**Hand-over after the visit to the university purchasing office**

They are tendering for motorised linear positioning stages for optics teaching and research benches. Each set has five: three stacked as XYZ, one short single stage, and one narrow single stage to stand between existing rails. The framework is for 150 sets a year. Every promised figure will be checked at acceptance, and laboratory technicians must be able to repair the stages with hand tools.

What they need:

- 26 mm travel, 15 mm/s and 20 N thrust on every axis.
- 30 N down or sideways on the level single stages.
- 1.9 kg on the vertical face of the stack, centre of gravity up to 20 mm in front of it. It must stay put with the power off.
- Position read to 0.1 µm, and the same place reached from either direction.
- Short stages within 115 × 70 × 25 mm, narrow stage within 200 × 40 × 30 mm, both including the cable gland but not the lead. Stack no taller than 140 mm, gland included.
- A set under 2.5 kg without leads.

Fixed by their equipment:

- Bench plates: four M3 threads on 30 × 19 mm, two 2 mm dowels 30 mm apart.
- Sample holders: M3 on 19 × 30 mm or M2.5 on 20 × 20 mm, with the same dowels.
- Controller: 24 V for motors, 5 V for signals. One finished 4.8 mm shielded lead per stage, with an M7 × 0.75 gland. A broken limit wire must read as an end of travel.
- An M4 earth point on each stage.

The rooms are dry and clean, 15 to 30 °C.

The lowest compliant price wins, so our works cost should stay near €4,000 a set. We are a precision machining shop. There is no money for casting dies, one small tool at most, and three fitters do all the assembly.

## Design

**Five stages, one slide**

At €4,000 a set each stage may cost about €800, so I can't afford three different designs. I want one slide for all five, with a drive beside it for the short stages and behind it for the narrow one. That makes 750 nearly equal slides a year.

The hardest case is the stack. Its Z axis lifts payload and carriage: (1.9 + 0.07) kg × 9.81 = 19.3 N, just inside the 20 N thrust. The X stage carries two stages of 0.4 kg, a 0.1 kg bracket and the payload, 2.8 kg or 27.5 N. The overhang matters more than the weight.

The platform is 30 mm long. Adding 26 mm of travel and 2 mm for overtravel and stops at each end gives a 60 mm base. With the motor in line, base, a 41 mm motor and 13 mm of gland already make 114 mm, before bearings and coupling, so the 115 mm limit sends the motor alongside. The narrow stage can't have it there: a 36 mm base plus a 16 mm motor passes 40 mm. It gets the long layout.

**A guide that fits in 36 mm**

Bought crossed-roller slides of the small 2 mm size take about 12 mm a side. Of 40 mm, that leaves 16 mm for a nut, the metal around it and two outer walls, which is too little. I run 2 mm balls directly between base and carriage instead, two rows a side at 45°. Both parts are stainless steel 420, milled, hardened and ground. An aluminium base would need steel inserts, which take width again.

The raceways are hollow, radius 1.04 mm and 0.15 mm deep, which spreads the contact. They fall away by 0.05 mm over the last millimetre so that balls take up load gently. The gauge of the balls sets the preload.

The balls don't recirculate. Each side has a 38 mm acetal cage with 13 balls per row, moving half as far as the carriage. Cages creep, above all on the upright axis, so a ten-tooth pinion in each cage rolls between a rack in the base and one in the carriage. At 1,500 cages a year, this is where the one small mould goes.

**Moving it, and holding it without power**

A ball screw would run back under the Z load and need a brake, which costs money and length. I choose an M4 × 0.5 screw in stainless 303 with brass nuts. Its lead angle is 2.5° against a friction angle of about 11°, so it holds itself. A 4 N spring pushes a second nut onto the opposite thread flank, and two set screws lock it there. That removes the lost motion on reversing, and wear can be taken up the same way.

At 15 mm/s the screw turns 15 / 0.5 = 30 times a second, 1,800 rpm. For 20 N it needs 20 N × 1.84 mm × tan 13.6° = 8.9 mN m; I allow 9.4 with bearing drag. The narrow stage's 22 mm motor gives 12 mN m directly through a bellows coupling.

The short stages use a 16 mm motor of 11.5 mN m, which lies below the 21 mm platform, so a wide sample can overhang it. A pair of gears can't bridge the 31 mm between motor and screw: under that height the two wheel radii add up to about 17 mm at most. A GT2 belt can. At 1:1 and 90% efficiency the motor would need 10.4 mN m. With 12 teeth driving 16 it needs 9.4 × 0.75 / 0.9 = 7.8, at 2,400 rpm. The belt pulls 6 N at 5.5 mm from the motor's face, against the shaft's rating of 10 N at 5 mm.

A matched pair of 4 × 9 × 2.5 ball bearings takes the thrust both ways. An M12 × 0.5 brass ring clamps the outer rings. The screw's other end runs free, guided by the nut.

**Stacking without adapter plates**

The base's 30 × 19 pattern is the platform's 19 × 30 turned by 90°, so Y bolts straight onto X, squared by two dowels. Z needs a bracket. Its drive end reaches 47 mm below the stage's middle. With that middle 28 mm above the Y platform, the end passes 2.5 mm above X's end blocks. The upright is 8 mm thick and a rib ties it to the foot.

**Signals with no moving wires inside a stage**

A read head on the carriage would need a flexing lead. I put the glass scale under the carriage, and the head on a board in the base. Two bar magnets work three Hall switches, each with a transistor for its output. The limit outputs conduct in normal travel, so a broken core reads as a limit. The reference switch is on over one half of the travel, so it tells the controller the way home.

**Making it at 150 sets**

End blocks, housings and bracket are milled from 6061. Pocket corners are mostly 2.2 mm in radius, for a 4 mm cutter, and threads, earth seats and the seats of the screw heads stay bare in anodising so that the screws bond the parts together. The motor bay is closed by two folded 0.8 mm stainless sheets. The roof of the narrow stage's motor housing ends 4 mm from the motor's centre line, where it is 0.95 mm thick; at 1.5 mm it would thin to 0.3 and suffer in milling and handling. Screws, nuts and rings are turned. Motors, bearings, belts, coupling, scales, racks and glands are bought.

**On the bench**

The board goes into the base first, on its insulating film. Carriage, cages, balls and racks are meshed together and slide in as one. In the short stage's drive block, belt and screw pulley go in from the side and the screw enters through them. The motor plate swings about one screw while a gauge pulls with 6 N, and a second screw in a slot locks it. The spindle is then run into the nut, so the carriage centres the block while it is bolted on. The finished lead enters through the gland's hole, plugs first. In the short stages its cores lie in an open channel, in the narrow one they are drawn through ducts, and they never flex.

For repair, two screws free the motor cover and one the belt cover. A new belt means drawing the screw back out of its pulley. That is hand-tool work, but not quick.

**Check against the brief**

- Travel 26 mm: to be tested on each stage. The nearest stop is at 13.8 mm from the middle and the limits open at a nominal 13.4. With an estimated ±0.25 mm of switch scatter they open between 13.15 and 13.65, which leaves 0.15 mm on either side; at a nominal 13.25 the worst limit would fall just at 13.
- 15 mm/s and 20 N: motor torque is sufficient on paper; thread friction is to be tested.
- 30 N on the level stages, and 1.9 kg on the stack: to be tested. The Z thrust covers payload and carriage with only 0.7 N to spare for the guide's drag, but the motor's full torque gives 20 N × 11.5 / 7.8 = 29 N. The stack puts about 18.6 N × 69 mm + 3.9 N × 38 mm = 1.4 N m on the lower guides. With the payload's centre at the platform's face it is 1.1 N m, for which I estimate 36 N and 1,900 MPa on the worst ball, where about 3,900 would dent; the further 20 mm add to that, and so does Y at the end of its travel, with 23.5 N × 13 mm = 0.3 N m across the X guide. The worst ball must be worked out with both before release.
- Holding without power: met by the screw's angle.
- 0.1 µm and equal approach from both sides: to be tested. The scale's pitch is 20 µm, so the head must divide it by 200.
- Short stage: met, 101 × 60.6 × 21 mm with gland and screw heads. Narrow stage: met, 174.5 × 36 × 24.75 mm.
- Stack height: met, 124 mm to the top of the gland.
- Mass: met, 2.1 kg.
- 15 to 30 °C: not shown. Base and carriage are of one steel, so the preload keeps, but 13 mm of it grow by 13 mm × 0.0000103 × 15 = 2 µm. The drift of the reading has to be worked out.
- Bench, holder, lead, supply and earth interfaces: met. The base has M3 clearance holes on 30 × 19 mm and 2 mm dowel holes 30 mm apart, the platform M3 on 19 × 30, M2.5 on 20 × 20 and the same dowel holes. Each stage has an M7 × 0.75 gland for the 4.8 mm lead, a 24 V motor, 5 V signals and an M4 earth screw. A broken limit wire reads as a limit: to be tested, since the board has its switches and output transistors, but its tracks and resistors aren't drawn here.
- Repair with hand tools: met for belt, motor and lead, with the slow belt change noted; missed for the bonded scale and for the guide, whose balls are matched at the works. For these two we offer a spare slide, scale bonded and balls matched, that takes over the old nut, since this is lapped with its screw. Before release a technician must have moved the nut across and bolted such a slide to the old end blocks and drive with hand tools; its price has still to be worked out. The spare is built of the same pieces as every slide, so it adds none to make.
- €4,000 a set: not costed; parts and labour must be priced before we tender. The shared slide, the sliding screw without a brake and the milled housings serve it.
- Three fitters: open. Each would build 750 / 3 = 250 stages a year, and a trial build must give the hours for one.

The main weak spot is the raceway grinding. It needs a wheel dressed to the hollow form that reaches in sideways. Ground as two flats, the stack's load would pass the denting limit. I would like to rate the guide at 8 N m, but won't release that figure before tests on properly ground parts. The guide has no seals, which suits only clean rooms.

design.py (build123d, millimetres) builds the pieces and their assembly, and ends with product, the parts list, where each made piece names the folder of its shop programs. Its other words: bodies: what moves as one, the first standing still; joins: how the copies of a body hold; joints: a tree, each at 0 in the pose drawn; stops: copies that meet at the end of a range; couples: gears, screws, belts and cables; cables: drawn only; order: each copy with the way it comes from, and how far; show: about six seconds of the product at work; stands: false if it is held, hung or bolted down; mounted: what a wall, door or bench holds; carries: the load of its use; yearly: how many are made in a year; spec: the ratings, loads, sizes and flows of such a product; drives: what moves each axis; tools: tool points with their payload. Part 1 of 3:

FILE: design.py
"""Compact linear stages of 26 mm travel: an XYZ stack, a folded stage and an inline stage.

A stage's own frame has x along the travel toward the drive, y toward the motor bay and z up,
with the origin on the underside at mid travel. Milled pieces are drawn in it, turned ones about z.
"""

import math
from functools import cache

from build123d import *


# Stage
TRAVEL, HEIGHT, AXIS_Z, LEAD = 26, 21, 13.5, 0.5
BLOCK_BOTTOM, BLOCK_TOP = 0.3, 20.5  # only the base touches the bench
EDGE, LEAD_IN, CORNER_R, POCKET_R, WIDE_POCKET_R = 0.4, 0.3, 1, 2.2, 3.2
PITCH = {1.6: 0.35, 2: 0.4, 2.5: 0.45, 3: 0.5, 4: 0.7}  # ISO metric coarse
SLIP, BOND_GAP = 0.01, 0.03  # play of a ground shaft in its hub, and of a bonded seat
CLEAR = {1.6: 1.8, 2: 2.2, 2.5: 2.7, 3: 3.4}

# Base
BASE_X, BASE_Y, BASE_TOP, BASE_EDGE = 30, 18, 15, 0.3  # half length, half width, height
WALL_Y, RIDGE_Y, FLOOR_Z = 13.4, 12.6, 6
BED_Y, BED_Z = 6, 3.25
PATTERN_LONG, PATTERN_SHORT = 30, 19  # M3 pattern of base and platform: they match when turned by 90 deg
MOUNT_HOLES = [(i * PATTERN_LONG / 2, k * PATTERN_SHORT / 2) for i in (-1, 1) for k in (-1, 1)]
MOUNT_BORE, MOUNT_SEAT = 6, 2.7
END_HOLES, END_THREAD = [(-14.25, 4), (14.25, 4)], 6.5  # M2.5, for the blocks
END_BORE, END_GRIP = 4.8, 3
SIDE_HOLES, SIDE_HOLE_D = [(-15, 3.8), (15, 3.8)], 2
BASE_DOWELS = [(-PATTERN_LONG / 2, 0), (PATTERN_LONG / 2, 0)]  # they match the platform's, and square a stack

BALL_D, BALL_Y, BALL_RISE, GUIDE_Z = 2, 12.3, 2.6, 10.6
BALL_PITCH, BALL_COUNT = 2.9, 13
RACE_R, RACE_DEPTH = 0.52 * BALL_D, 0.15  # a raceway's radius, and its depth in the flank
RUN_IN, RUN_IN_L = 0.05, 1  # each raceway falls away at its ends, so the balls take up their load gently
FLANK = (BALL_D / 2 - RACE_DEPTH) * math.sqrt(2)  # height from a ball's centre to the flank
CAGE_L, CAGE_Y, CAGE_CROWN, CAGE_PLAY = 38, 11, 3.25, 0.2  # at each end of travel the cages clear two mounting screws
BALL_POCKET, CAGE_BOSS, CAGE_WINDOW = 2.1, (6, 3), (4, 1)  # long and high
RACK_H, RACK_DEPTH, RACK_MODULE, PINION_TEETH = 1, 1.3, 0.3, 10  # against cage creep
PINION_R, PINION_T, PINION_BORE, BACKLASH = RACK_MODULE * PINION_TEETH / 2, 0.8, 0.85, 0.04
AXLE_D, AXLE_L = 0.8, 3  # m6, a light press in the cage

# Carriage
CARRIAGE_X, CARRIAGE_Y, CARRIAGE_R = 15, 17.5, 1.5
WING_Z, KEEL_Z, LIP_Y, RECESS_Y = 15.3, 6.5, 12.2, 10.5
PINION_Y = (RECESS_Y + RIDGE_Y) / 2
PAD_H, PAD_Y, PAD_X, PAD_R = 0.5, 6.5, 10.2, 3
NOTCH_Y, NOTCH_X, NOTCH_MOUTH, NOTCH_R = 12.6, 3.8, 8, 2
PLATFORM_M3 = [(y, x) for x, y in MOUNT_HOLES]
PLATFORM_M25, M25_DEPTH = [(i * 10, k * 10) for i in (-1, 1) for k in (-1, 1)], 4
DOWEL_HOLES = [(y, x) for x, y in BASE_DOWELS]
DOWEL_D, DOWEL_L, DOWEL_DEPTH, DOWEL_VENT = 2, 8, 5, 1.5  # 2 H7, 5 deep; a pin stands on the step to the vent
DOWEL_LEAD_IN = 0.2
NUT_BORE, NUT_SEAT, NUT_POCKET_W, NUT_SCREW_Y, NUT_THREAD = 10.5, 11.4, 4.8, 7, 5
SCALE_L, SCALE_W, SCALE_T, SCALE_SINK = 2 * CARRIAGE_X, 4.2, 0.7, 0.7
MAGNET, MAGNET_Y, MAGNET_GROOVE = (15, 2, 1), 3.9, 2.1  # a bar under each half of the keel, south pole down
MAGNET_END = 1  # how far each bar runs on past the middle
MAGNET_NOSE = round(math.sqrt(MAGNET_GROOVE**2 - MAGNET[1] ** 2) / 2, 2)  # how far a bar's corners enter its groove's round end

# Screw, nuts and bearings
SCREW_D, SCREW_TIP, INLINE_TIP, THREAD_END, RELIEF_D, CENTRE_DEPTH = 4, -17, -19, 28.5, 3.3, 1.3
COLLAR_D, COLLAR_X = 5.4, 30.5
# A matched pair of size 684, back to back: inner and outer rings are clamped solid, and their ground faces give the preload
BEARING_X, BEARING_D, BEARING_W = 33.7, 9, 2.5
SHOULDER_X, SHOULDER_D, SHOULDER_T, SPACER_L, SPACER_BORE = BEARING_X + 2 * BEARING_W, 7.6, 0.6, 0.8, 4.1
JOURNAL_END, FLAT_DEPTH, TAIL_THREAD = 44.4, 0.4, 5
LOCK_START, LOCK_END, STUB_D, STUB_END = 39, 44.5, 3, 51  # the inline screw's end
RING_D, RING_PITCH, RING_BORE, RING_L = 12, 0.5, 7.2, BEARING_X - BASE_X
RING_HOLES, RING_HOLE_D, RING_HOLE_R, RING_HOLE_DEPTH = 6, 1, 4.75, 1.5
RING_THREAD_L, RING_NOSE_D = 1.8, 11  # a plain nose passes the tap's run-out and bears on the outer ring
RING_LIP_D, RING_LIP = 5.7, (2, RING_L - 0.3)  # a gap seal round the collar, from and to
RING_THREAD, RING_CORE = 3.1, 3.9  # depths in the block: the tap goes 2.6 pitches past the retainer's thread
NUT_D, NUT_L, NUT_FLANGE_T, NUT_EAR_W = NUT_BORE - 0.04, 14, 1.6, 4.4  # the carriage's bore pilots it
NUT_EARS, NUT_SCREWS = [(0, -NUT_SCREW_Y), (0, NUT_SCREW_Y)], [(-NUT_SCREW_Y, AXIS_Z), (NUT_SCREW_Y, AXIS_Z)]
# A spring of 4 N pushes the second nut onto the other flank, and two set screws lock it there: the pair is rigid both ways
SOCKET_D, PRELOAD_D, PRELOAD_L, PRELOAD_FLATS = 7, 6.97, 5, 6
SPRING_D, SPRING_WIRE, SPRING_COILS, SPRING_L, SPRING_FREE = 6.5, 0.6, 3, 4.6, 6.5
SOCKET_L, LOCK_Z = PRELOAD_L + SPRING_L, PRELOAD_L / 2 - NUT_L
SET_SCREW_L, SHAFT_FLAT = 2, 0.25

# Folded drive
DRIVE_END, SPLIT_X, SPLIT_Y, BAY_Y, WIDTH_Y = 47, 36, 11, 19.4, 42
BELT_PITCH, SCREW_TEETH, MOTOR_TEETH, BELT_TEETH, BELT_W, BELT_T, CORD = 2, 16, 12, 45, 3, 0.63, 0.254  # GT2
SCREW_R, MOTOR_R = (teeth * BELT_PITCH / (2 * math.pi) for teeth in (SCREW_TEETH, MOTOR_TEETH))  # of the pitch circles
GROOVE, BELT_TOOTH, FLARE, TIP_R = (0.6, 0.76), (0.555, 0.75), 10, 0.2  # GT2: radius and depth; the flanks' angle
PULLEY_X, PULLEY_END, PULLEY_WEB, PULLEY_SCREW_X = SHOULDER_X + SPACER_L, 45.4, 0.8, 43.5
FLANGE_D, FLANGE_T, FLANGE_SEAT_D = 11.4, 0.4, 6
BELT_X = PULLEY_X + FLANGE_T + 0.1 + BELT_W / 2  # 5.5 from the motor's face
HUB_D, HUB_L, HUB_SCREW, TRACK_L, SMALL_FLANGE_D = 5.5, 2.7, 1.2, BELT_W + 0.4, 9  # the motor's pulley
# x from and to, y, z. Open below and toward the motor; its corner nests the pulley within 0.4 of the screw's axis
PULLEY_ROOM = (SHOULDER_X + SHOULDER_T, 46, -7.3, 19.6)
FREE_RUN = (BELT_TEETH - (SCREW_TEETH + MOTOR_TEETH) / 2) * BELT_PITCH / 2
BELT_SPAN, MOTOR_Z = FREE_RUN - (SCREW_R - MOTOR_R) ** 2 / (2 * FREE_RUN), 10.5
MOTOR_Y = round(math.sqrt(BELT_SPAN**2 - (AXIS_Z - MOTOR_Z) ** 2), 2)
# The motor's plate swings about its outer screw to tension the belt; the other screw stands between the belt's runs
PIVOT, CLAMP, SWING = (38.8, 17.4), (20.7, 11.5), 2.3
PLATE_T, PLATE_D, EAR_W, MOTOR_OPENING = 1.5, 16, 4.4, 16.2
PLATE_ROOM_D, PLATE_ROOM_X = 17.2, 39.4
KEY_SLOT_W, KEY_SLOT_INNER, KEY_SLOT_OUTER, KEY_SLOT_X = 3.1, (8.6, 11.2), (10.8, 14.2), 39.8
END_SCREW_HOLE = 4.2
BELT_SCREW, BELT_SCREW_SEAT = (15, 10.8), 37.2
BELT_BOSS_D, BELT_BOSS_FLAT = 6.4, 9.2  # cut flat at this height to clear the belt's teeth
BELT_ROOM, BELT_ROOM_D = (26, 2.8, 19.3), 13  # y, z from and to
HEAD_NOTCH, SEAM = (38, 36.2, 15.1), 0.1  # x, y, z of the notch over the motor plate's pivot
BUFFER_HOLES, BUFFER_D, BUFFER_T, BUFFER_PIN, BUFFER_L = [(-10, 18), (10, 18)], 3.2, 0.5, 2, 2.5
BUFFER = (BUFFER_D, BUFFER_T, BUFFER_PIN + 0.08, BUFFER_L, 0.15)  # head, its height, pressed pin, its length, chamfer
BUFFER_CORE, BUFFER_GROOVES = 1.8, [(-0.7, 0), (-1.8, -1.1)]  # leave two rings that grip

# Motors: diameter, length, shaft, shaft length, pilot, screw circle, screw
SMALL_MOTOR = (16, 41, 2, 7.5, 6, 10, 1.6)
LARGE_MOTOR = (22, 37, 3, 13.5, 7, 12, 2)
MOTOR_SOCKET = (5, 3.6, 2.5)
MOTOR_CAP, MOTOR_SEAM = 6, 1.5  # from the rear: the stepped cap, and the groove where its lid is rolled in

# Cable block and covers
CABLE_END, COVER_X, SHEET, BEND_R, UNDER_BEND = -41, -39, 0.8, 0.8, 0.6
GLAND_AT, CAP_AT, EARTH_AT = (32.9, 6.3), (25.7, 15), (21.6, 5.4)
GLAND_M, GLAND_PITCH, GLAND_THREAD, GLAND_L, LEAD_D = 7, 0.75, 5.5, 13, 4.8
CAP_D, CAP_T, CAP_PIN, CAP_L = 8.5, 1.5, 6, 4
ROUND_CAP = (CAP_D, CAP_T, CAP_PIN - BOND_GAP, CAP_L, 0.3)
BUMPER_HOLES, BUMPER_D, BUMPER_T, BUMPER_PIN = [(-7.6, 17.5), (7.6, 17.5)], 4.5, 1.2, 2.5
WIRE_ROOM, WIRE_ROOM_X = (18.5, 37, 2, 18.8), -36  # y and z, from and to
PLUG_ROOM, PLUG_ROOM_X = (-7.5, 7.5, 1.6, 14.4), -39.5
WIRE_CHANNEL = (4, 22, 9.1, 14.1)  # y and z, from and to; open toward the base, so that the cores are laid in
COVER_SCREWS, COVER_THREAD, COVER_LIP_Z, COVER_GAP = [(-36, 3.8), (33, 3.8)], 3.1, 12, 0.1
COVER_CORE = 7  # in the drive block the tap drill runs out into the motor's opening
FLOOR_UPSTAND, FLOOR_STEP_X, FLOOR_TAB_Y = 7, -34, 36

# Sensor board
BOARD_X, BOARD_TAIL, BOARD_W, BOARD_TAIL_W, BOARD_T = 22, -34.3, 11.6, 13, 1
BOARD_HOLES, BOARD_HOLE_D = [(20, 3.6), (-7.5, -3.6)], 1.7
FILM_T = 0.25  # insulates the board from its bed
BOARD_Z = BED_Z + FILM_T
SOCKET_X, SOCKET = -32.1, (2.6, 10.2, 1.75)  # JST SUR, ten poles
PLUG_W, PLUG_GRIP = 8.6, 0.04
HEAD, HEAD_WINDOW = (4, 3.4, 1), (1, 2.4)  # it reads through the window, which the scale covers from buffer to buffer
# A switch trips 0.65 +-0.17 ahead of its magnet's end, with the steel round it. So a limit opens at 13.4 +-0.25, and the
# nearest stop is at 13.8. The reference is on over one half of the travel and off over the other: it tells the way home.
LIMIT_AT, HALL_REACH = TRAVEL / 2 + 0.4, 0.65
REFERENCE_X = MAGNET_END + HALL_REACH
LIMIT_X = LIMIT_AT + REFERENCE_X
TRANSISTOR_X, TRANSISTOR_PITCH = -23, 3.6
HALL_SPOTS = [(LIMIT_X, -MAGNET_Y), (-LIMIT_X, MAGNET_Y), (REFERENCE_X, -MAGNET_Y)]  # each ahead of its magnet's end
TRANSISTOR_SPOTS = [(TRANSISTOR_X, k * TRANSISTOR_PITCH) for k in (-1, 0, 1)]
CHIP, CHIP_LEG, CHIP_LEGS = (2.9, 1.3, 1), (0.4, 1.2, 0.15), [(-0.95, -0.6), (0.95, -0.6), (0, 0.6)]  # SOT-23

# Inline drive
PLATE_END, PLATE_GRIP, INLINE_EARTH_AT = -35, 2.3, (0, 12.7)
STEP_X, JOINT_X, MOTOR_X, CAP_X, INLINE_END = 34.5, 63.2, 71.2, 114.4, 120
ROOF_Z, ROOF_Y, EAVE_Z = 24.75, 6.2, 22.5
CHAMBER_D, SPIGOT_D, SPIGOT_L, MOTOR_SEAT_T = 14, 16.5, 1.5, 3
SPIGOT_PLAY, PILOT_PLAY, ACCESS_GAP = 0.04, 0.02, 0.1
COUPLING_X, COUPLING_D, COUPLING_L, COUPLING_HUB = 45.5, 10, 18, 6
COUPLING_SCREWS, KEY_HOLE_D = [COUPLING_X + COUPLING_HUB / 2, COUPLING_X + COUPLING_L - COUPLING_HUB / 2], 2.5
SLANT_D, SLANT_ANGLE, SLANT_X, SLANT_Z = 3, 20, 56, 12.7
HOUSING_SCREWS, HOUSING_THREAD = [(-15, 14.5), (14, 15.5)], 4.8
INLINE_PLUG_ROOM, DUCT_X = (-7.5, 7.5, 1.6, 6.6), 39
PLUG_WINDOW = (33.5, 46)  # x from and to; from below it opens the room of the board's plug
DUCT, DUCT_W = [(0, 4.6), (11.6, 4.6)], 6.2
MOTOR_PLAY, WINDOW_Y, SHELF_Z, WINDOW_R = 0.1, 4, 4.4, 1.5  # the roof ends 4 short of the centre, where it is 0.95 thick
ACCESS, ACCESS_T, ACCESS_R = (64.2, 113.4, 1.8, 21), 1.5, 2  # x and z, from and to
ACCESS_SCREWS, ACCESS_THREAD = [(66.7, 11.4), (111, 11.4)], 4.2
SIDE_ROOM, SIDE_ROOM_Y = (MOTOR_X, 108.5, 3.3, 19.5), 12
FRONT_DUCT, REAR_DUCT = (*DUCT[1], DUCT_W, 14), (9.6, 6, 8, 12)  # y, z, diameter, depth
DRIVER_HOLE = 4.2
CAP_SCREWS, CAP_THREAD = [(-15.3, 2.6), (15, 20)], 5.2
SINK_D, SINK_RIM, WIDE_SINK_D = 3.9, 0.3, 4.5  # take the head of ISO 14581 M2: bored for its rim, or a plain cone
HOOD_L, HOOD_T, HOOD_Y = 5.9, 1.5, (3, 5.5)  # it ends short of the motor's plug below, and under the housing's roof above
INLINE_GLAND_AT, HEX_PLUG_AT, HEX_PLUG_M = (8.2, 7.2), (8.2, 18.3), 6

# Z bracket, from the middle of the platform that carries it
FOOT_BACK, FOOT_T, UPRIGHT_X, FACE_X, BRACKET_H, Z_CENTRE = -17.5, 6, 20, 28, 69, 28
RIB_W, RIB_FOOT, RIB_TOP, BRACKET_R = 8, -16, 14, 1.5
TOE_R = 2  # where the rib meets the foot
FACE_HOLES = [(y, Z_CENTRE + x) for x, y in MOUNT_HOLES]
FACE_DOWELS, FOOT_DOWEL_DEPTH = [(y, Z_CENTRE + x) for x, y in BASE_DOWELS], DOWEL_L - DOWEL_DEPTH + 0.5

# Where the stages stand, and how far each carriage is from mid travel
STACK = Pos(-113, 97, 0) * Rot(0, 0, -37)
BRACKET = STACK * Pos(0, 0, 2 * HEIGHT)
STAGES = {
    "x": STACK,
    "y": STACK * Pos(0, 0, HEIGHT) * Rot(0, 0, 90),
    "z": BRACKET * Pos(FACE_X, 0, Z_CENTRE) * Rot(0, 90, 0),
    "folded": Location(),
    "inline": Pos(4.5, 102.3, 0) * Rot(0, 0, 1),
}
POSITION = {"x": 0, "y": 0, "z": 0, "folded": -11, "inline": 0}

CUT = Mode.SUBTRACT


def level(z):
    return Plane.XY.offset(z)


def across(x):
    """The plane of y and z; its normal is +x."""
    return Plane.YZ.offset(x)


def beside(y):
    """The plane of x and z; its normal is -y."""
    return Plane.XZ.offset(-y)


def from_below(x, y, z):
    return Pos(x, y, z) * Rot(180, 0, 0)


def mirrored(half):
    """A whole outline from the half on the plus side of its first axis."""
    return half + [(-u, v) for u, v in reversed(half) if u]


def outline(points, mode=Mode.ADD):
    if sum(a[0] * b[1] - b[0] * a[1] for a, b in zip(points, points[1:] + points[:1])) < 0:
        points = points[::-1]
    return Polygon(*points, align=None, mode=mode)


def span(u0, u1, v0, v1, radius=0, mode=Mode.ADD):
    """A rectangle by its edges."""
    with Locations(((u0 + u1) / 2, (v0 + v1) / 2)):
        if radius:
            RectangleRounded(abs(u1 - u0), abs(v1 - v0), radius, mode=mode)
        else:
            Rectangle(abs(u1 - u0), abs(v1 - v0), mode=mode)


def disc(at, d, mode=Mode.ADD):
    with Locations(at):
        Circle(d / 2, mode=mode)


def slot(a, b, width, mode=Mode.ADD):
    SlotCenterPoint(((a[0] + b[0]) / 2, (a[1] + b[1]) / 2), b, width, mode=mode)


def holes(plane, spots, d, depth):
    """Holes that run along the plane's normal, or against it if the depth is negative."""
    with BuildSketch(plane) as sketch:
        with Locations(*spots):
            Circle(d / 2)
    extrude(sketch.sketch, depth, dir=plane.z_dir, mode=CUT)


def lead_in(plane, spots, d, size=LEAD_IN):
    """Chamfers the mouths of holes; the size has the sign of their depth."""
    radii = (d / 2 + abs(size), d / 2)
    with Locations(plane.offset(size / 2)):
        with Locations(*spots):
            Cone(*(radii if size > 0 else radii[::-1]), abs(size), mode=CUT)


def reamed(plane, spots, d, depth):
    """Blind holes for pins, with the drill's room beyond them."""
    way = math.copysign(1, depth)
    holes(plane, spots, d, depth)
    holes(plane, spots, d - 0.2, depth + way * 0.5)
    lead_in(plane, spots, d, way * LEAD_IN)


def core_depth(m, depth):
    """How deep the tap drill goes for a blind thread."""
    return round(depth + 1.5 * PITCH[m] + 0.1, 1)


def tapped(plane, spots, m, depth):
    holes(plane, spots, m, depth)
    holes(plane, spots, m - PITCH[m], math.copysign(core_depth(m, abs(depth)), depth))


def countersunk(plane, spots, depth):
    """Holes for M2 countersunk screws, against the plane's normal."""
    holes(plane, spots, SINK_D, -SINK_RIM)
    with Locations(plane.offset(-SINK_RIM)):
        with Locations(*spots):
            CounterSinkHole(CLEAR[2] / 2, SINK_D / 2, depth, 90)


def turned(points, mode=Mode.ADD):
    """Revolves an outline of (radius, z) about z."""
    with BuildSketch(Plane.XZ) as sketch:
        outline(points)
    revolve(sketch.sketch, Axis.Z, mode=mode)


def ring(bore, d, z0, z1, mode=Mode.ADD):
    turned([(bore / 2, z0), (d / 2, z0), (d / 2, z1), (bore / 2, z1)], mode)


def at(shapes, axis, value):
    """Those that lie wholly at this coordinate."""
    k = "XYZ".index(axis)
    flat = lambda box: abs(tuple(box.min)[k] - value) < 1e-3 and abs(tuple(box.max)[k] - value) < 1e-3
    return ShapeList(s for s in shapes if flat(s.bounding_box()))


def base_race(y):
    """Height of the base's upper flank above the middle of the guide."""
    return BALL_RISE - FLANK + y - BALL_Y


def carriage_race(y):
    return BALL_RISE + FLANK + y - BALL_Y


def race_axes(way):
    """y and z of the four raceways' axes; way is -1 in the base and 1 in the carriage."""
    shift = way * (RACE_R - BALL_D / 2) / math.sqrt(2)
    return [(side * (BALL_Y + shift), GUIDE_Z + row * (BALL_RISE - shift)) for side in (-1, 1) for row in (-1, 1)]


def race_profile(end):
    """(radius, x) along a raceway."""
    return [(RACE_R + RUN_IN, -end), (RACE_R, RUN_IN_L - end), (RACE_R, end - RUN_IN_L), (RACE_R + RUN_IN, end)]


def raceways(way, end):
    for y, z in race_axes(way):
        with BuildSketch(level(z)) as section:
            outline([(-end, y), *[(x, y + math.copysign(r, y)) for r, x in race_profile(end)], (end, y)])
        revolve(section.sketch, Axis((0, y, z), (1, 0, 0)), mode=CUT)


# ---------------------------------------------------------------- guide


@cache
def make_base():
    ridge = [(y, GUIDE_Z + k * base_race(y)) for k, y in ((1, WALL_Y), (1, RIDGE_Y), (-1, RIDGE_Y), (-1, WALL_Y))]
    half = [(BASE_Y - BASE_EDGE, 0), (BASE_Y, BASE_EDGE), (BASE_Y, BASE_TOP - BASE_EDGE), (BASE_Y - BASE_EDGE, BASE_TOP), (WALL_Y, BASE_TOP)]
    with BuildPart() as base:
        with BuildSketch(across(-BASE_X)):
            outline(mirrored(half + ridge + [(WALL_Y, FLOOR_Z), (BED_Y, FLOOR_Z), (BED_Y, BED_Z)]))
            span(-RIDGE_Y - RACK_DEPTH, RIDGE_Y + RACK_DEPTH, GUIDE_Z - RACK_H / 2, GUIDE_Z + RACK_H / 2, mode=CUT)
        extrude(amount=2 * BASE_X)
        raceways(-1, BASE_X)
        holes(level(0), BASE_DOWELS, DOWEL_D, BED_Z)
        lead_in(level(0), BASE_DOWELS, DOWEL_D)
        holes(level(0), MOUNT_HOLES, CLEAR[3], FLOOR_Z)
        holes(level(MOUNT_SEAT), MOUNT_HOLES, MOUNT_BORE, FLOOR_Z - MOUNT_SEAT)
        holes(level(0), BOARD_HOLES, 1.6, BED_Z)
        for way in (-1, 1):
            tapped(across(way * BASE_X), END_HOLES, 2.5, -way * END_THREAD)
    return base.part


def make_drilled_base():
    with BuildPart() as base:
        add(make_base())
        holes(beside(-BASE_Y), SIDE_HOLES, SIDE_HOLE_D, PATTERN_SHORT / 2 - BASE_Y)
    return base.part


def magnet_grooves():
    """A magnet is pushed along its groove until its corners meet the round end."""
    return [((k * (MAGNET_NOSE - MAGNET_END), k * MAGNET_Y), (k * (CARRIAGE_X + MAGNET_GROOVE), k * MAGNET_Y)) for k in (-1, 1)]


def make_carriage():
    recess = [(y, GUIDE_Z + k * carriage_race(y)) for k, y in ((-1, LIP_Y), (-1, RECESS_Y), (1, RECESS_Y), (1, LIP_Y))]
    with BuildPart() as carriage:
        with BuildSketch(level(WING_Z)):
            RectangleRounded(2 * CARRIAGE_X, 2 * CARRIAGE_Y, CARRIAGE_R)
        extrude(amount=HEIGHT - WING_Z)
        chamfer(at(carriage.edges(), "Z", HEIGHT), BASE_EDGE)
        with BuildSketch(across(-CARRIAGE_X)):
            outline(mirrored([(LIP_Y, KEEL_Z), *recess, (LIP_Y, WING_Z)]))
            for k in (-1, 1):
                span(k * (RECESS_Y - RACK_DEPTH), k * LIP_Y, GUIDE_Z - RACK_H / 2, GUIDE_Z + RACK_H / 2, mode=CUT)
            span(-SCALE_W / 2, SCALE_W / 2, KEEL_Z, KEEL_Z + SCALE_SINK, mode=CUT)
        extrude(amount=2 * CARRIAGE_X)
        raceways(1, CARRIAGE_X)
        with BuildSketch(level(HEIGHT)) as relief:  # leaves the two pads standing
            half = [(PAD_X, -PAD_Y), (CARRIAGE_X, -CARRIAGE_X), (CARRIAGE_X + 1, -CARRIAGE_X), (CARRIAGE_X + 1, CARRIAGE_X), (CARRIAGE_X, CARRIAGE_X), (PAD_X, PAD_Y)]
            outline(mirrored(half))
            fillet([v for v in relief.vertices() if abs(v.Y) < PAD_Y + 1], PAD_R)
            for k in (-1, 1):
                outline(mirrored([(NOTCH_X, k * NOTCH_Y), (NOTCH_MOUTH, k * CARRIAGE_Y)]))
            fillet([v for v in relief.vertices() if abs(abs(v.Y) - NOTCH_Y) < 0.01], NOTCH_R)
        extrude(amount=-PAD_H, mode=CUT)
        holes(level(HEIGHT), PLATFORM_M3, 3, WING_Z - HEIGHT)
        holes(level(HEIGHT), DOWEL_HOLES, DOWEL_D, -DOWEL_DEPTH)
        holes(level(HEIGHT), DOWEL_HOLES, DOWEL_VENT, WING_Z - HEIGHT)
        lead_in(level(HEIGHT - PAD_H), DOWEL_HOLES, DOWEL_D, -DOWEL_LEAD_IN)
        tapped(level(HEIGHT), PLATFORM_M25, 2.5, -M25_DEPTH)
        holes(across(CARRIAGE_X), [(0, AXIS_Z)], NUT_BORE, -2 * CARRIAGE_X)
        for way in (-1, 1):
            lead_in(across(way * CARRIAGE_X), [(0, AXIS_Z)], NUT_BORE, -way * LEAD_IN)
        with BuildSketch(across(NUT_SEAT)):
            slot(*NUT_SCREWS, NUT_POCKET_W)
        extrude(amount=CARRIAGE_X - NUT_SEAT, mode=CUT)
        tapped(across(NUT_SEAT), NUT_SCREWS, 2, -NUT_THREAD)
        with BuildSketch(level(KEEL_Z)):
            for ends in magnet_grooves():
                slot(*ends, MAGNET_GROOVE)
        extrude(amount=MAGNET[2], mode=CUT)
    return carriage.part


def ball_places():
    return [((n - (BALL_COUNT - 1) / 2) * BALL_PITCH, BALL_Y, k * BALL_RISE) for k in (-1, 1) for n in range(BALL_COUNT)]


def make_balls():
    with BuildPart() as balls:
        with Locations(*ball_places()):
            Sphere(BALL_D / 2)
    return balls.part


def ball_pocket():
    """Open toward the base; its round floor keeps a ball in where the cage runs out from under the carriage."""
    r = BALL_POCKET / 2
    with BuildPart() as pocket:
        with BuildSketch():
            SlotCenterPoint((0, r), (0, 0), 2 * r)
            span(0, r, -r, 2 * r, mode=Mode.INTERSECT)
        revolve(axis=Axis.Y)
    return pocket.part


def cage_moulding():
    """It straddles the base's ridge; z = 0 is the middle of the guide. The pinion turns in its window."""
    back, tip, gap = RIDGE_Y - CAGE_PLAY, WALL_Y - CAGE_PLAY, CAGE_PLAY * math.sqrt(2)
    shoulder, outer = carriage_race(CAGE_Y) - gap, lambda y: base_race(y) + gap
    half = [(CAGE_Y, shoulder), (CAGE_Y + CAGE_CROWN - shoulder, CAGE_CROWN), (tip, CAGE_CROWN), (tip, outer(tip)), (back, outer(back))]
    pocket = ball_pocket()
    with BuildPart() as cage:
        with BuildSketch(across(-CAGE_L / 2)):
            outline(half + [(y, -z) for y, z in reversed(half)])
        extrude(amount=CAGE_L)
        with BuildSketch(beside(CAGE_Y)):
            Rectangle(*CAGE_BOSS)
        extrude(amount=CAGE_Y - RECESS_Y - CAGE_PLAY)
        with BuildSketch(beside(WALL_Y)):
            Rectangle(*CAGE_WINDOW)
        extrude(amount=WALL_Y - RECESS_Y, mode=CUT)
        with Locations(*ball_places()):
            add(pocket, mode=CUT)
    return cage.part


def make_ball_cage():
    with BuildPart() as cage:
        add(cage_moulding())
        holes(level(-CAGE_CROWN), [(0, PINION_Y)], AXLE_D, 2 * CAGE_CROWN)
    return cage.part


def make_pinion():
    """Involute teeth of 20 deg, undercut at the root; one points along y."""
    base, tip, root = PINION_R * math.cos(math.radians(20)), PINION_R + RACK_MODULE, PINION_R - 1.25 * RACK_MODULE
    involute = lambda r: math.sqrt((r / base) ** 2 - 1) - math.acos(base / r)
    half = lambda r: (math.pi * RACK_MODULE / 2 - BACKLASH) / (2 * PINION_R) + involute(PINION_R) - involute(r)
    flank = lambda k: [(k * r * math.sin(half(max(r, PINION_R))), r * math.cos(half(max(r, PINION_R)))) for r in (root - 0.1, PINION_R, (PINION_R + tip) / 2, tip)]
    with BuildSketch() as tooth:
        with BuildLine():
            for k in (-1, 1):
                Line(*flank(k)[:2])
                ThreePointArc(*flank(k)[1:])
            for n in (0, -1):
                Line(flank(-1)[n], flank(1)[n])
        make_face()
    with BuildPart() as pinion:
        with BuildSketch():
            Circle(root)
            with PolarLocations(0, PINION_TEETH):
                add(tooth.sketch)
            Circle(PINION_BORE / 2, mode=CUT)
        extrude(amount=PINION_T / 2, both=True)
    return pinion.part


def rack(length):
    """Its back lies on y = 0 and its teeth point to -y; a gap lies in the middle."""
    pitch, tip = math.pi * RACK_MODULE, PINION_Y + PINION_R - RACK_MODULE - RIDGE_Y - RACK_DEPTH
    count, root = 2 * int(length / pitch / 2), tip + 2.25 * RACK_MODULE
    teeth = [((n - (count - 1) / 2 + u) * pitch, y) for n in range(count) for u, y in ((-0.39, root), (-0.13, tip), (0.13, tip), (0.39, root))]
    with BuildPart() as strip:
        with BuildSketch():
            outline([(teeth[0][0], 0), *teeth, (teeth[-1][0], 0)])
        extrude(amount=RACK_H / 2 - 0.02, both=True)
    return strip.part


def make_base_rack():
    return rack(2 * BASE_X - 1)


def make_carriage_rack():
    return rack(2 * CARRIAGE_X - 1)


def make_scale():
    with BuildPart() as strip:
        Box(SCALE_L, SCALE_W - 0.2, SCALE_T, align=(Align.CENTER, Align.CENTER, Align.MAX))
    return strip.part


def make_magnet():
    with BuildPart() as magnet:
        Box(*MAGNET, align=(Align.MIN, Align.CENTER, Align.MIN))
    return magnet.part


# ---------------------------------------------------------------- screw and nuts


def screw_tip(inline):
    return INLINE_TIP if inline else SCREW_TIP


def screw_outline(inline):
    """(radius, z) from the free end to the drive end."""
    r, relief, collar = SCREW_D / 2, RELIEF_D / 2, COLLAR_D / 2
    front = [(r - 0.4, screw_tip(inline)), (r, screw_tip(inline) + 0.4), (r, THREAD_END), (relief, THREAD_END), (relief, COLLAR_X), (collar, COLLAR_X), (collar, BEARING_X), (r, BEARING_X)]
    if inline:
        stub = (STUB_D - SLIP) / 2
        return front + [(r, LOCK_END - 0.5), (stub, LOCK_END), (stub, STUB_END - 0.3), (stub - 0.3, STUB_END)]
    return front + [(r, PULLEY_X - 0.5), (r - 0.01, PULLEY_X - 0.1), (r - 0.01, JOURNAL_END - 0.3), (r - 0.31, JOURNAL_END)]


def screw_end(inline):
    """The drive end's place and diameter, and where its flat begins."""
    return (STUB_END, STUB_D, COUPLING_X + 1) if inline else (JOURNAL_END, SCREW_D, PULLEY_SCREW_X - 1.5)


def lead_screw(inline):
    """M4 x 0.5, with a centre hole in the free end and a flat for the set screw at the other."""
    tip, (end, d, flat) = screw_tip(inline), screw_end(inline)
    with BuildPart() as screw:
        turned([(0, tip + CENTRE_DEPTH), (CENTRE_DEPTH * math.tan(math.radians(30)), tip), *screw_outline(inline), (0, end)])
        with BuildSketch(level(flat)):
            span(d / 2 - FLAT_DEPTH, d, -d, d)
        extrude(amount=end - flat, mode=CUT)
        if not inline:
            tapped(level(end), [(0, 0)], 2, -TAIL_THREAD)
    return screw.part


def make_lead_screw():
    return lead_screw(False)


def make_inline_lead_screw():
    return lead_screw(True)


def make_drive_nut():
    """Its flange bears on z = 0; the socket at its other end takes the spring and the preload nut."""
    r, bore, socket, floor = NUT_D / 2, SCREW_D / 2, SOCKET_D / 2, SOCKET_L - NUT_L
    with BuildPart() as nut:
        turned([(bore, NUT_FLANGE_T), (r, NUT_FLANGE_T), (r, LEAD_IN - NUT_L), (r - LEAD_IN, -NUT_L), (socket, -NUT_L), (socket, floor), (bore, floor)])
        with BuildSketch():
            slot(*NUT_EARS, NUT_EAR_W)
            Circle(socket, mode=CUT)
        extrude(amount=NUT_FLANGE_T)
        holes(level(0), NUT_EARS, CLEAR[2], NUT_FLANGE_T)
        lead_in(level(-NUT_L), [(0, 0)], SOCKET_D)
        holes(across(-NUT_D), [(0, LOCK_Z)], 2, 2 * NUT_D)
    return nut.part


def make_preload_nut():
    """The set screws bear on its two flats."""
    bore, r = SCREW_D / 2, PRELOAD_D / 2
    with BuildPart() as nut:
        turned([(bore, 0), (r, 0), (r, PRELOAD_L - LEAD_IN), (r - LEAD_IN, PRELOAD_L), (bore, PRELOAD_L)])
        with BuildSketch():
            Rectangle(PRELOAD_FLATS, 2 * PRELOAD_D)
        extrude(amount=PRELOAD_L, mode=Mode.INTERSECT)
    return nut.part


def make_nut_spring():
    with BuildPart() as spring:
        ring(SPRING_D - 2 * SPRING_WIRE, SPRING_D, 0, SPRING_L)
    return spring.part


def retainer_outline():
    """(diameter, z) of its outside, from the nose to the face."""
    return [(RING_NOSE_D - 2 * LEAD_IN, RING_L), (RING_NOSE_D, RING_L - LEAD_IN), (RING_NOSE_D, RING_THREAD_L + (RING_D - RING_NOSE_D) / 2), (RING_D, RING_THREAD_L), (RING_D, 0)]


def make_retainer():
    """M12 x 0.5, with holes for a pin spanner."""
    with BuildPart() as retainer:
        turned([(RING_LIP_D / 2, RING_L), *[(d / 2, z) for d, z in retainer_outline()], (RING_LIP_D / 2, 0)])
        holes(level(0), [(0, 0)], RING_BORE, RING_LIP[0])
        lead_in(level(0), [(0, 0)], RING_BORE)
        holes(level(RING_L), [(0, 0)], SHOULDER_D, RING_LIP[1] - RING_L)
        with BuildSketch():
            with PolarLocations(RING_HOLE_R, RING_HOLES):
                Circle(RING_HOLE_D / 2)
        extrude(amount=RING_HOLE_DEPTH, mode=CUT)
    return retainer.part


def make_spacer():
    with BuildPart() as spacer:
        ring(SPACER_BORE, COLLAR_D, 0, SPACER_L)
    return spacer.part


def make_inner_ring():
    with BuildPart() as inner:
        ring(SCREW_D, 5.6, 0, BEARING_W)
    return inner.part


def make_outer_ring():
    with BuildPart() as outer:
        ring(7.6, BEARING_D, 0, BEARING_W)
        ring(5.65, 7.6, 0.3, BEARING_W - 0.3)
    return outer.part


# ---------------------------------------------------------------- folded drive


def tooth(radius, depth, rise):
    """A GT2 tooth or tooth space: round at x = -depth, and flaring toward x = rise."""
    sin, cos = math.sin(math.radians(FLARE)), math.cos(math.radians(FLARE))
    x, y = radius - depth - radius * sin, radius * cos
    mouth = y + (rise - x) * sin / cos
    with BuildSketch() as shape:
        with BuildLine():
            ThreePointArc((x, y), (-depth, 0), (x, -y))
            Polyline((x, -y), (rise, -mouth), (rise, mouth), (x, y))
        make_face()
    return shape.sketch


def pulley_section(teeth, turn):
    """GT2 teeth with rounded tips; one tooth space lies at this angle."""
    r, space = teeth * BELT_PITCH / (2 * math.pi) - CORD, tooth(*GROOVE, 0.1)
    with BuildSketch() as section:
        Circle(r)
        with PolarLocations(r, teeth):
            add(space, mode=CUT)
        fillet([v for v in section.vertices() if math.hypot(v.X, v.Y) > r - 1e-3], TIP_R)
    return section.sketch.rotate(Axis.Z, turn)


def make_screw_pulley():
    """Cut from toothed pulley stock. The end screw draws its web, and so the spacer, against the inner rings."""
    length, axis = PULLEY_END - PULLEY_X, [(0, 0)]
    with BuildPart() as pulley:
        extrude(level(FLANGE_T) * pulley_section(SCREW_TEETH, 180 / SCREW_TEETH), length - FLANGE_T)
        ring(0, FLANGE_SEAT_D - BOND_GAP, 0, FLANGE_T)
        holes(level(0), axis, SCREW_D, length - PULLEY_WEB)
        holes(level(0), axis, CLEAR[2], length)
        lead_in(level(0), axis, SCREW_D)
        holes(across(0), [(0, PULLEY_SCREW_X - PULLEY_X)], 2, SCREW_R)
    return pulley.part


def make_pulley_flange():
    """It guides one edge of the belt, and the flange of the motor's pulley the other."""
    with BuildPart() as flange:
        ring(FLANGE_SEAT_D, FLANGE_D, 0, FLANGE_T)
    return flange.part


def belt_at(run):
    """y and z on the belt's pitch line, and the angle of its outward normal, this far from the top of the screw's pulley."""
    fall, lean = math.atan2(MOTOR_Z - AXIS_Z, MOTOR_Y), math.asin((SCREW_R - MOTOR_R) / BELT_SPAN)
    free, normal = BELT_SPAN * math.cos(lean), fall + math.pi / 2 - lean
    run = (run + (math.pi / 2 - normal) * SCREW_R) % (BELT_TEETH * BELT_PITCH)
    for (y, z), r, wrap in (((0, AXIS_Z), SCREW_R, math.pi + 2 * lean), ((MOTOR_Y, MOTOR_Z), MOTOR_R, math.pi - 2 * lean)):
        turn = min(run / r, wrap)
        normal, run = normal + turn, run - turn * r
        if run <= free + 1e-3:
            return y + r * math.cos(normal) - run * math.sin(normal), z + r * math.sin(normal) + run * math.cos(normal), math.degrees(normal)
        run -= free


def belt_teeth():
    return [belt_at((n + 0.5) * BELT_PITCH) for n in range(BELT_TEETH)]


def make_motor_pulley():
    """Its teeth begin at z = 0, and mesh with the belt as that lies."""
    bore, axis = SMALL_MOTOR[2], [(0, 0)]
    with BuildPart() as pulley:
        extrude(pulley_section(MOTOR_TEETH, max(belt_teeth())[2] + 90), TRACK_L)
        ring(0, HUB_D, -HUB_L, 0)
        ring(0, SMALL_FLANGE_D, TRACK_L, TRACK_L + FLANGE_T)
        holes(level(-HUB_L), axis, bore, HUB_L + TRACK_L + FLANGE_T)
        lead_in(level(-HUB_L), axis, bore)
        holes(across(0), [(0, -HUB_SCREW)], 2, HUB_D / 2)
    return pulley.part


def belt_loop(offset):
    """The area inside a line that runs this far outside the belt's pitch line."""
    fall, lean = math.atan2(MOTOR_Z - AXIS_Z, MOTOR_Y), math.asin((SCREW_R - MOTOR_R) / BELT_SPAN)
    wheels, normals = (((0, AXIS_Z), SCREW_R + offset), ((MOTOR_Y, MOTOR_Z), MOTOR_R + offset)), [fall + k * (math.pi / 2 - lean) for k in (1, -1)]
    on = lambda n, turn: (wheels[n][0][0] + wheels[n][1] * math.cos(turn), wheels[n][0][1] + wheels[n][1] * math.sin(turn))
    with BuildSketch() as loop:
        with BuildLine():
            for n, crown in ((0, fall + math.pi), (1, fall)):
                ThreePointArc(on(n, normals[0]), on(n, crown), on(n, normals[1]))
                Line(on(0, normals[n]), on(1, normals[n]))
        make_face()
    return loop.sketch


def make_belt():
    outside, inside, cog = belt_loop(BELT_T - CORD), belt_loop(-CORD), Pos(-CORD, 0) * tooth(*BELT_TOOTH, 0.1)
    with BuildPart() as belt:
        with BuildSketch(across(-BELT_W / 2)):
            add(outside)
            add(inside, mode=CUT)
            with Locations(*[Location((y, z), turn) for y, z, turn in belt_teeth()]):
                add(cog)
        extrude(amount=BELT_W)
    return belt.part


def motor_holes(motor):
    return [(0, -motor[5] / 2), (0, motor[5] / 2)]


def motor_case(motor, socket_at):
    """Its face lies on z = 0; the rear cap carries a keyed two-pole socket."""
    d, length, shaft, _, pilot, _, m = motor
    with BuildPart() as case:
        cap, seam = MOTOR_CAP - length, MOTOR_SEAM - length
        turned([(0, 1), (pilot / 2 - LEAD_IN, 1), (pilot / 2, 1 - LEAD_IN), (pilot / 2, 0), (d / 2 - 0.3, 0), (d / 2, -0.3), (d / 2, cap), (d / 2 - 0.3, cap), (d / 2 - 0.3, -length), (0, -length)])
        ring(d - 1.2, d, seam, seam + 0.6, CUT)
        holes(level(1), [(0, 0)], shaft + 0.02, -length + 1)
        holes(level(-4), [(0, 0)], d - 3, cap + 4)
        holes(level(0), motor_holes(motor), m, -3)
        with BuildSketch(level(-length)):
            with Locations(socket_at):
                Rectangle(*MOTOR_SOCKET[:2])
                Rectangle(MOTOR_SOCKET[0] - 1, MOTOR_SOCKET[1] - 1, mode=CUT)
        extrude(amount=-MOTOR_SOCKET[2])
    return case.part


def motor_rotor(motor):
    d, length, shaft, reach, *_ = motor
    with BuildPart() as rotor:
        r = (shaft - SLIP) / 2
        turned([(0, 2.1 - length), (r, 2.1 - length), (r, reach - LEAD_IN), (r - LEAD_IN, reach), (0, reach)])
        ring(0, d - 3.6, 6.1 - length, -4.1)
        with BuildSketch(level(reach)):
            span(shaft / 2 - SHAFT_FLAT, shaft, -shaft, shaft)
        extrude(amount=1.5 - reach, mode=CUT)
    return rotor.part


SMALL_SOCKET_AT, LARGE_SOCKET_AT = (3.5, 0.5), (4.5, -5.5)


def make_motor():
    return motor_case(SMALL_MOTOR, SMALL_SOCKET_AT)


def make_motor_rotor():
    return motor_rotor(SMALL_MOTOR)


def make_inline_motor():
    return motor_case(LARGE_MOTOR, LARGE_SOCKET_AT)


def make_inline_rotor():
    return motor_rotor(LARGE_MOTOR)


def make_motor_plug():
    with BuildPart() as plug:
        Box(MOTOR_SOCKET[0] - 1 + PLUG_GRIP, MOTOR_SOCKET[1] - 1, MOTOR_SOCKET[2] + 1, align=(Align.CENTER, Align.CENTER, Align.MAX))
    return plug.part


def swung(spot):
    """The two ends of the way that a point of the motor's plate takes about the pivot."""
    dy, dz, turn = spot[0] - PIVOT[0], spot[1] - PIVOT[1], math.radians(SWING)
    return [(spot[0] - k * dz * turn, spot[1] + k * dy * turn) for k in (-1, 1)]


def plate_holes():
    return [(MOTOR_Y + v, MOTOR_Z + u) for u, v in motor_holes(SMALL_MOTOR)]


def plate_ear():
    """The corners of the slotted ear's middle: its edge runs half the ear's width outside them."""
    ends = swung(CLAMP)
    return ends + [(y + (MOTOR_Y - CLAMP[0]) / 2, z + (MOTOR_Z - CLAMP[1]) / 2) for y, z in reversed(ends)]


def make_motor_plate():
    """Drawn in y and z of the stage; the motor's face and the block bear on z = 0."""
    motor, bore = (MOTOR_Y, MOTOR_Z), SMALL_MOTOR[4] + PILOT_PLAY
    with BuildPart() as plate:
        with BuildSketch():
            outline(plate_ear())
            offset(amount=EAR_W / 2)
            disc(motor, PLATE_D)
            slot(motor, PIVOT, EAR_W)
            slot(*swung(CLAMP), CLEAR[2], CUT)
        extrude(amount=PLATE_T)
        holes(level(0), [motor], bore, PLATE_T)
        lead_in(level(0), [motor], bore)
        holes(level(0), plate_holes(), CLEAR[1.6], PLATE_T)
        holes(level(0), [PIVOT], CLEAR[2], PLATE_T)
    return plate.part


def bearing_seat():
    """Thread for the retainer, bore for two bearings, and the shoulder behind them."""
    axis = [(0, AXIS_Z)]
    holes(across(BASE_X), axis, RING_D, RING_THREAD)
    holes(across(BASE_X), axis, RING_D - RING_PITCH, RING_CORE)
    holes(across(BASE_X), axis, BEARING_D, SHOULDER_X - BASE_X)
    lead_in(across(BASE_X + RING_CORE), axis, BEARING_D)
    holes(across(BASE_X), axis, SHOULDER_D, PULLEY_X - BASE_X)
    reamed(across(BASE_X), BUFFER_HOLES, BUFFER_PIN, BUFFER_L + 0.5)


def outer_edges(block, outside):
    """The top and bottom edges of a block whose middles pass this test."""
    return [e for z in (BLOCK_BOTTOM, BLOCK_TOP) for e in at(block.edges(), "Z", z) if outside(e.center())]


def end_screw_holes(way, grip, end):
    """For the two M2.5 screws into the base's end."""
    holes(across(way * BASE_X), END_HOLES, CLEAR[2.5], way * grip)
    holes(across(way * (BASE_X + grip)), END_HOLES, END_BORE, end - way * (BASE_X + grip))


def make_drive_block():
    wall_y, motor = WIDTH_Y - SHEET, (MOTOR_Y, MOTOR_Z)
    with BuildPart() as block:
        with BuildSketch(level(BLOCK_BOTTOM)) as plan:
            span(BASE_X, DRIVE_END, -BASE_Y, wall_y)
            fillet([v for v in plan.vertices() if v.X > SPLIT_X and v.Y < 0], CORNER_R)
        extrude(amount=BLOCK_TOP - BLOCK_BOTTOM)
        chamfer(outer_edges(block, lambda p: p.X > BASE_X + 1 and p.Y < wall_y - 1), EDGE)
        with BuildSketch(across(SPLIT_X)):  # the belt cover's place
            span(SPLIT_Y, WIDTH_Y, 0, HEIGHT)
        extrude(amount=DRIVE_END - SPLIT_X, mode=CUT)
        with BuildSketch(across(BASE_X)):  # room for the motor cover, and for the floor's ear and tab
            top = BLOCK_TOP - SHEET
            outline([(BAY_Y, top), (wall_y - UNDER_BEND, top), (wall_y, top - UNDER_BEND), (WIDTH_Y, top - UNDER_BEND), (WIDTH_Y, HEIGHT), (BAY_Y, HEIGHT)])
            span(wall_y - SHEET, WIDTH_Y, 0, FLOOR_UPSTAND + SHEET)
            span(BAY_Y, WIDTH_Y, 0, BLOCK_BOTTOM + SHEET)
        extrude(amount=SPLIT_X - BASE_X, mode=CUT)
        with BuildSketch(across(BASE_X)):  # the motor passes through, and swings to tension the belt
            slot(*swung(motor), MOTOR_OPENING)
        extrude(amount=SPLIT_X - BASE_X, mode=CUT)
        with BuildSketch(level(BLOCK_BOTTOM)):
            span(*PULLEY_ROOM[:2], PULLEY_ROOM[2], BAY_Y, POCKET_R)
        extrude(amount=PULLEY_ROOM[3] - BLOCK_BOTTOM, mode=CUT)
        bearing_seat()
        holes(across(DRIVE_END), [(0, AXIS_Z)], END_SCREW_HOLE, PULLEY_ROOM[1] - DRIVE_END)
        with BuildSketch(across(BASE_X)):  # a ball-ended key reaches the nut's screws through these
            for k in (-1, 1):
                slot(*[(k * y, AXIS_Z) for y in KEY_SLOT_INNER], KEY_SLOT_W)
        extrude(amount=KEY_SLOT_X - BASE_X, mode=CUT)
        with BuildSketch(across(DRIVE_END)):
            slot(*[(-y, AXIS_Z) for y in KEY_SLOT_OUTER], KEY_SLOT_W)
        extrude(amount=KEY_SLOT_X - 1 - DRIVE_END, mode=CUT)
        end_screw_holes(1, END_GRIP, DRIVE_END)
        holes(across(BASE_X), [BELT_SCREW, PIVOT, CLAMP], 2, SPLIT_X - BASE_X)
        tapped(beside(wall_y - SHEET), COVER_SCREWS[1:], 1.6, COVER_THREAD)
        holes(beside(wall_y - SHEET), COVER_SCREWS[1:], 1.6 - PITCH[1.6], COVER_CORE)
    return block.part


def make_belt_cover():
    with BuildPart() as cover:
        with BuildSketch(level(BLOCK_BOTTOM)) as plan:
            span(SPLIT_X, DRIVE_END, SPLIT_Y + SEAM, WIDTH_Y)
            fillet([v for v in plan.vertices() if v.X > SPLIT_X + 1 and v.Y > BAY_Y], CORNER_R)
        extrude(amount=BLOCK_TOP - BLOCK_BOTTOM)
        chamfer(outer_edges(cover, lambda p: p.X > SPLIT_X + 1 and p.Y > BAY_Y), EDGE)
        with BuildSketch(across(SPLIT_X)):
            span(0, BELT_ROOM[0], *BELT_ROOM[1:], POCKET_R)
            slot((BELT_ROOM[0] - 4, MOTOR_Z), (MOTOR_Y, MOTOR_Z), BELT_ROOM_D)
            disc(BELT_SCREW, BELT_BOSS_D, CUT)  # stands between the belt's two runs
            span(0, BELT_SCREW[0], BELT_SCREW[1] - BELT_BOSS_D / 2, BELT_SCREW[1] + BELT_BOSS_D / 2, mode=CUT)
            span(0, BELT_SCREW[0] + BELT_BOSS_D, BELT_ROOM[1], BELT_BOSS_FLAT)
        extrude(amount=PULLEY_ROOM[1] - SPLIT_X, mode=CUT)
        with BuildSketch(across(SPLIT_X)):  # room for the motor's plate and the heads of its screws
            disc((MOTOR_Y, MOTOR_Z), PLATE_ROOM_D)
            slot((MOTOR_Y, MOTOR_Z), PIVOT, EAR_W + 0.4)
        extrude(amount=PLATE_ROOM_X - SPLIT_X, mode=CUT)
        with BuildSketch(across(SPLIT_X)):
            span(HEAD_NOTCH[1], WIDTH_Y + 5, HEAD_NOTCH[2], HEIGHT + 5, POCKET_R)
        extrude(amount=HEAD_NOTCH[0] - SPLIT_X, mode=CUT)
        holes(across(SPLIT_X), [BELT_SCREW], CLEAR[2], BELT_SCREW_SEAT - SPLIT_X)
        holes(across(DRIVE_END), [BELT_SCREW], END_BORE, BELT_SCREW_SEAT - DRIVE_END)
    return cover.part

def make_cable_block():
    with BuildPart() as block:
        with BuildSketch(level(BLOCK_BOTTOM)) as plan:
            span(CABLE_END, -BASE_X, -BASE_Y, WIDTH_Y)
            fillet([v for v in plan.vertices() if v.X < COVER_X], CORNER_R)
        extrude(amount=BLOCK_TOP - BLOCK_BOTTOM)
        chamfer(outer_edges(block, lambda p: p.X < -BASE_X - 1), EDGE)
        with BuildSketch(level(BLOCK_TOP)):  # the motor cover lies flush in this step
            span(COVER_X, 0, BAY_Y, WIDTH_Y + 5, CORNER_R)
        extrude(amount=-SHEET, mode=CUT)
        with BuildSketch(level(BLOCK_BOTTOM)):  # the floor's tab bears on this one
            span(FLOOR_STEP_X, 0, BAY_Y, WIDTH_Y + 5, POCKET_R)
        extrude(amount=SHEET, mode=CUT)
        with BuildSketch(beside(WIDTH_Y)):
            span(COVER_X, 0, 0, HEIGHT)
        extrude(amount=2 * SHEET, mode=CUT)
        with BuildSketch(across(-BASE_X)):
            span(*WIRE_ROOM, WIDE_POCKET_R)
            span(*WIRE_CHANNEL)
        extrude(amount=WIRE_ROOM_X + BASE_X, mode=CUT)
        with BuildSketch(across(-BASE_X)):
            span(*PLUG_ROOM, POCKET_R)
        extrude(amount=PLUG_ROOM_X + BASE_X, mode=CUT)
        for spot, d in ((GLAND_AT, GLAND_M), (CAP_AT, CAP_PIN), (EARTH_AT, 4)):
            holes(across(CABLE_END), [spot], d, WIRE_ROOM_X - CABLE_END)
        lead_in(across(CABLE_END), [CAP_AT], CAP_PIN)
        holes(across(CABLE_END), BUMPER_HOLES, BUMPER_PIN, -BASE_X - CABLE_END)
        lead_in(across(-BASE_X), BUMPER_HOLES, BUMPER_PIN, -LEAD_IN)
        end_screw_holes(-1, END_GRIP, CABLE_END)
        tapped(beside(WIDTH_Y - 2 * SHEET), COVER_SCREWS[:1], 1.6, COVER_THREAD)
    return block.part


def bent(points):
    """The section of a bent sheet, from the corners of its outer face and then of its inner face."""
    with BuildSketch() as section:
        outline(points)
        n = len(points) // 2
        for corners, radius in ((points[1 : n - 1], BEND_R + SHEET), (points[n + 1 : -1], BEND_R)):
            fillet([v for v in section.vertices() if any(math.dist((v.X, v.Y), c) < 1e-3 for c in corners)], radius)
    return section.sketch


def make_motor_cover():
    lip, inner_y, inner_z = BASE_Y + SHEET, WIDTH_Y - SHEET, BLOCK_TOP - SHEET
    outer = [(BASE_Y, COVER_LIP_Z), (BASE_Y, BLOCK_TOP), (WIDTH_Y, BLOCK_TOP), (WIDTH_Y, BLOCK_BOTTOM)]
    inner = [(inner_y, BLOCK_BOTTOM), (inner_y, inner_z), (lip, inner_z), (lip, COVER_LIP_Z)]
    with BuildPart() as cover:
        extrude(across(COVER_X + COVER_GAP) * bent(outer + inner), SPLIT_X - COVER_X - 2 * COVER_GAP, dir=(1, 0, 0))
        with BuildSketch() as plan:  # the lip runs between the blocks only
            span(COVER_X + COVER_GAP, SPLIT_X - COVER_GAP, lip + BEND_R, WIDTH_Y + 1)
            fillet([v for v in plan.vertices() if v.Y < WIDTH_Y], CORNER_R)
            span(COVER_GAP - BASE_X, BASE_X - COVER_GAP, 0, WIDTH_Y)
        extrude(amount=HEIGHT, mode=Mode.INTERSECT)
        holes(beside(WIDTH_Y), COVER_SCREWS, CLEAR[1.6], SHEET)
    return cover.part


def floor_tabs():
    return FLOOR_STEP_X + 3 * COVER_GAP, SPLIT_X - 3 * COVER_GAP, BAY_Y + 3 * COVER_GAP, FLOOR_TAB_Y


def make_bay_floor():
    y, z, edge = WIDTH_Y - SHEET, BLOCK_BOTTOM + SHEET, BASE_Y + COVER_GAP
    outer = [(edge, BLOCK_BOTTOM), (y, BLOCK_BOTTOM), (y, FLOOR_UPSTAND)]
    inner = [(y - SHEET, FLOOR_UPSTAND), (y - SHEET, z), (edge, z)]
    with BuildPart() as floor:
        extrude(across(COVER_X + COVER_GAP) * bent(outer + inner), SPLIT_X - COVER_X - 2 * COVER_GAP, dir=(1, 0, 0))
        with BuildSketch(beside(WIDTH_Y)):  # its ears share the motor cover's screws
            span(COVER_X + COVER_GAP, SPLIT_X - COVER_GAP, z + BEND_R, FLOOR_UPSTAND, CORNER_R)
            span(COVER_GAP - BASE_X, BASE_X - COVER_GAP, 0, FLOOR_UPSTAND)
        extrude(amount=WIDTH_Y, mode=Mode.INTERSECT)
        with BuildSketch(level(BLOCK_BOTTOM)):  # its tabs bear on the blocks
            span(*floor_tabs(), POCKET_R)
        extrude(amount=SHEET)
        holes(beside(WIDTH_Y), COVER_SCREWS, CLEAR[1.6], 2 * SHEET)
    return floor.part


def headed_pin(head, thick, pin, length, edge):
    with BuildPart() as part:
        turned([(0, thick), (head / 2 - edge, thick), (head / 2, thick - edge), (head / 2, 0), (pin / 2, 0), (pin / 2, LEAD_IN - length), (pin / 2 - LEAD_IN, -length), (0, -length)])
    return part.part


def make_buffer():
    with BuildPart() as buffer:
        add(headed_pin(*BUFFER))
        for ends in BUFFER_GROOVES:
            ring(BUFFER_CORE, BUFFER_D, *ends, CUT)
    return buffer.part


def make_round_cap():
    """It closes the second cable hole."""
    return headed_pin(*ROUND_CAP)


def make_bumper():
    r = BUMPER_PIN / 2
    with BuildPart() as bumper:
        add(headed_pin(BUMPER_D, BUMPER_T, BUMPER_PIN, 4, 0.6))
        turned([(0, -2), (r + 0.2, -2), (r, -3.2), (0, -3.2)])  # its barb
    return bumper.part


# ---------------------------------------------------------------- inline drive


def housing_section():
    with BuildSketch() as section:
        outline(mirrored([(BASE_Y - EDGE, BLOCK_BOTTOM), (BASE_Y, BLOCK_BOTTOM + EDGE), (BASE_Y, EAVE_Z), (ROOF_Y, ROOF_Z)]))
        fillet([v for v in section.vertices() if abs(v.Y - EAVE_Z) < 0.01], CORNER_R)
    return section.sketch


def slant_hole(k):
    """The plane square to a slanted hole where it enters the housing's side, with its normal pointing in."""
    turn = math.radians(SLANT_ANGLE)
    return Plane((SLANT_X, k * BASE_Y, SLANT_Z), z_dir=(-math.cos(turn), -k * math.sin(turn), 0))


def step_edge():
    """y and z of the chamfer at each side of the step in the housing's roof."""
    return [(BASE_Y - EDGE, BLOCK_TOP), (BASE_Y, BLOCK_TOP - EDGE)]
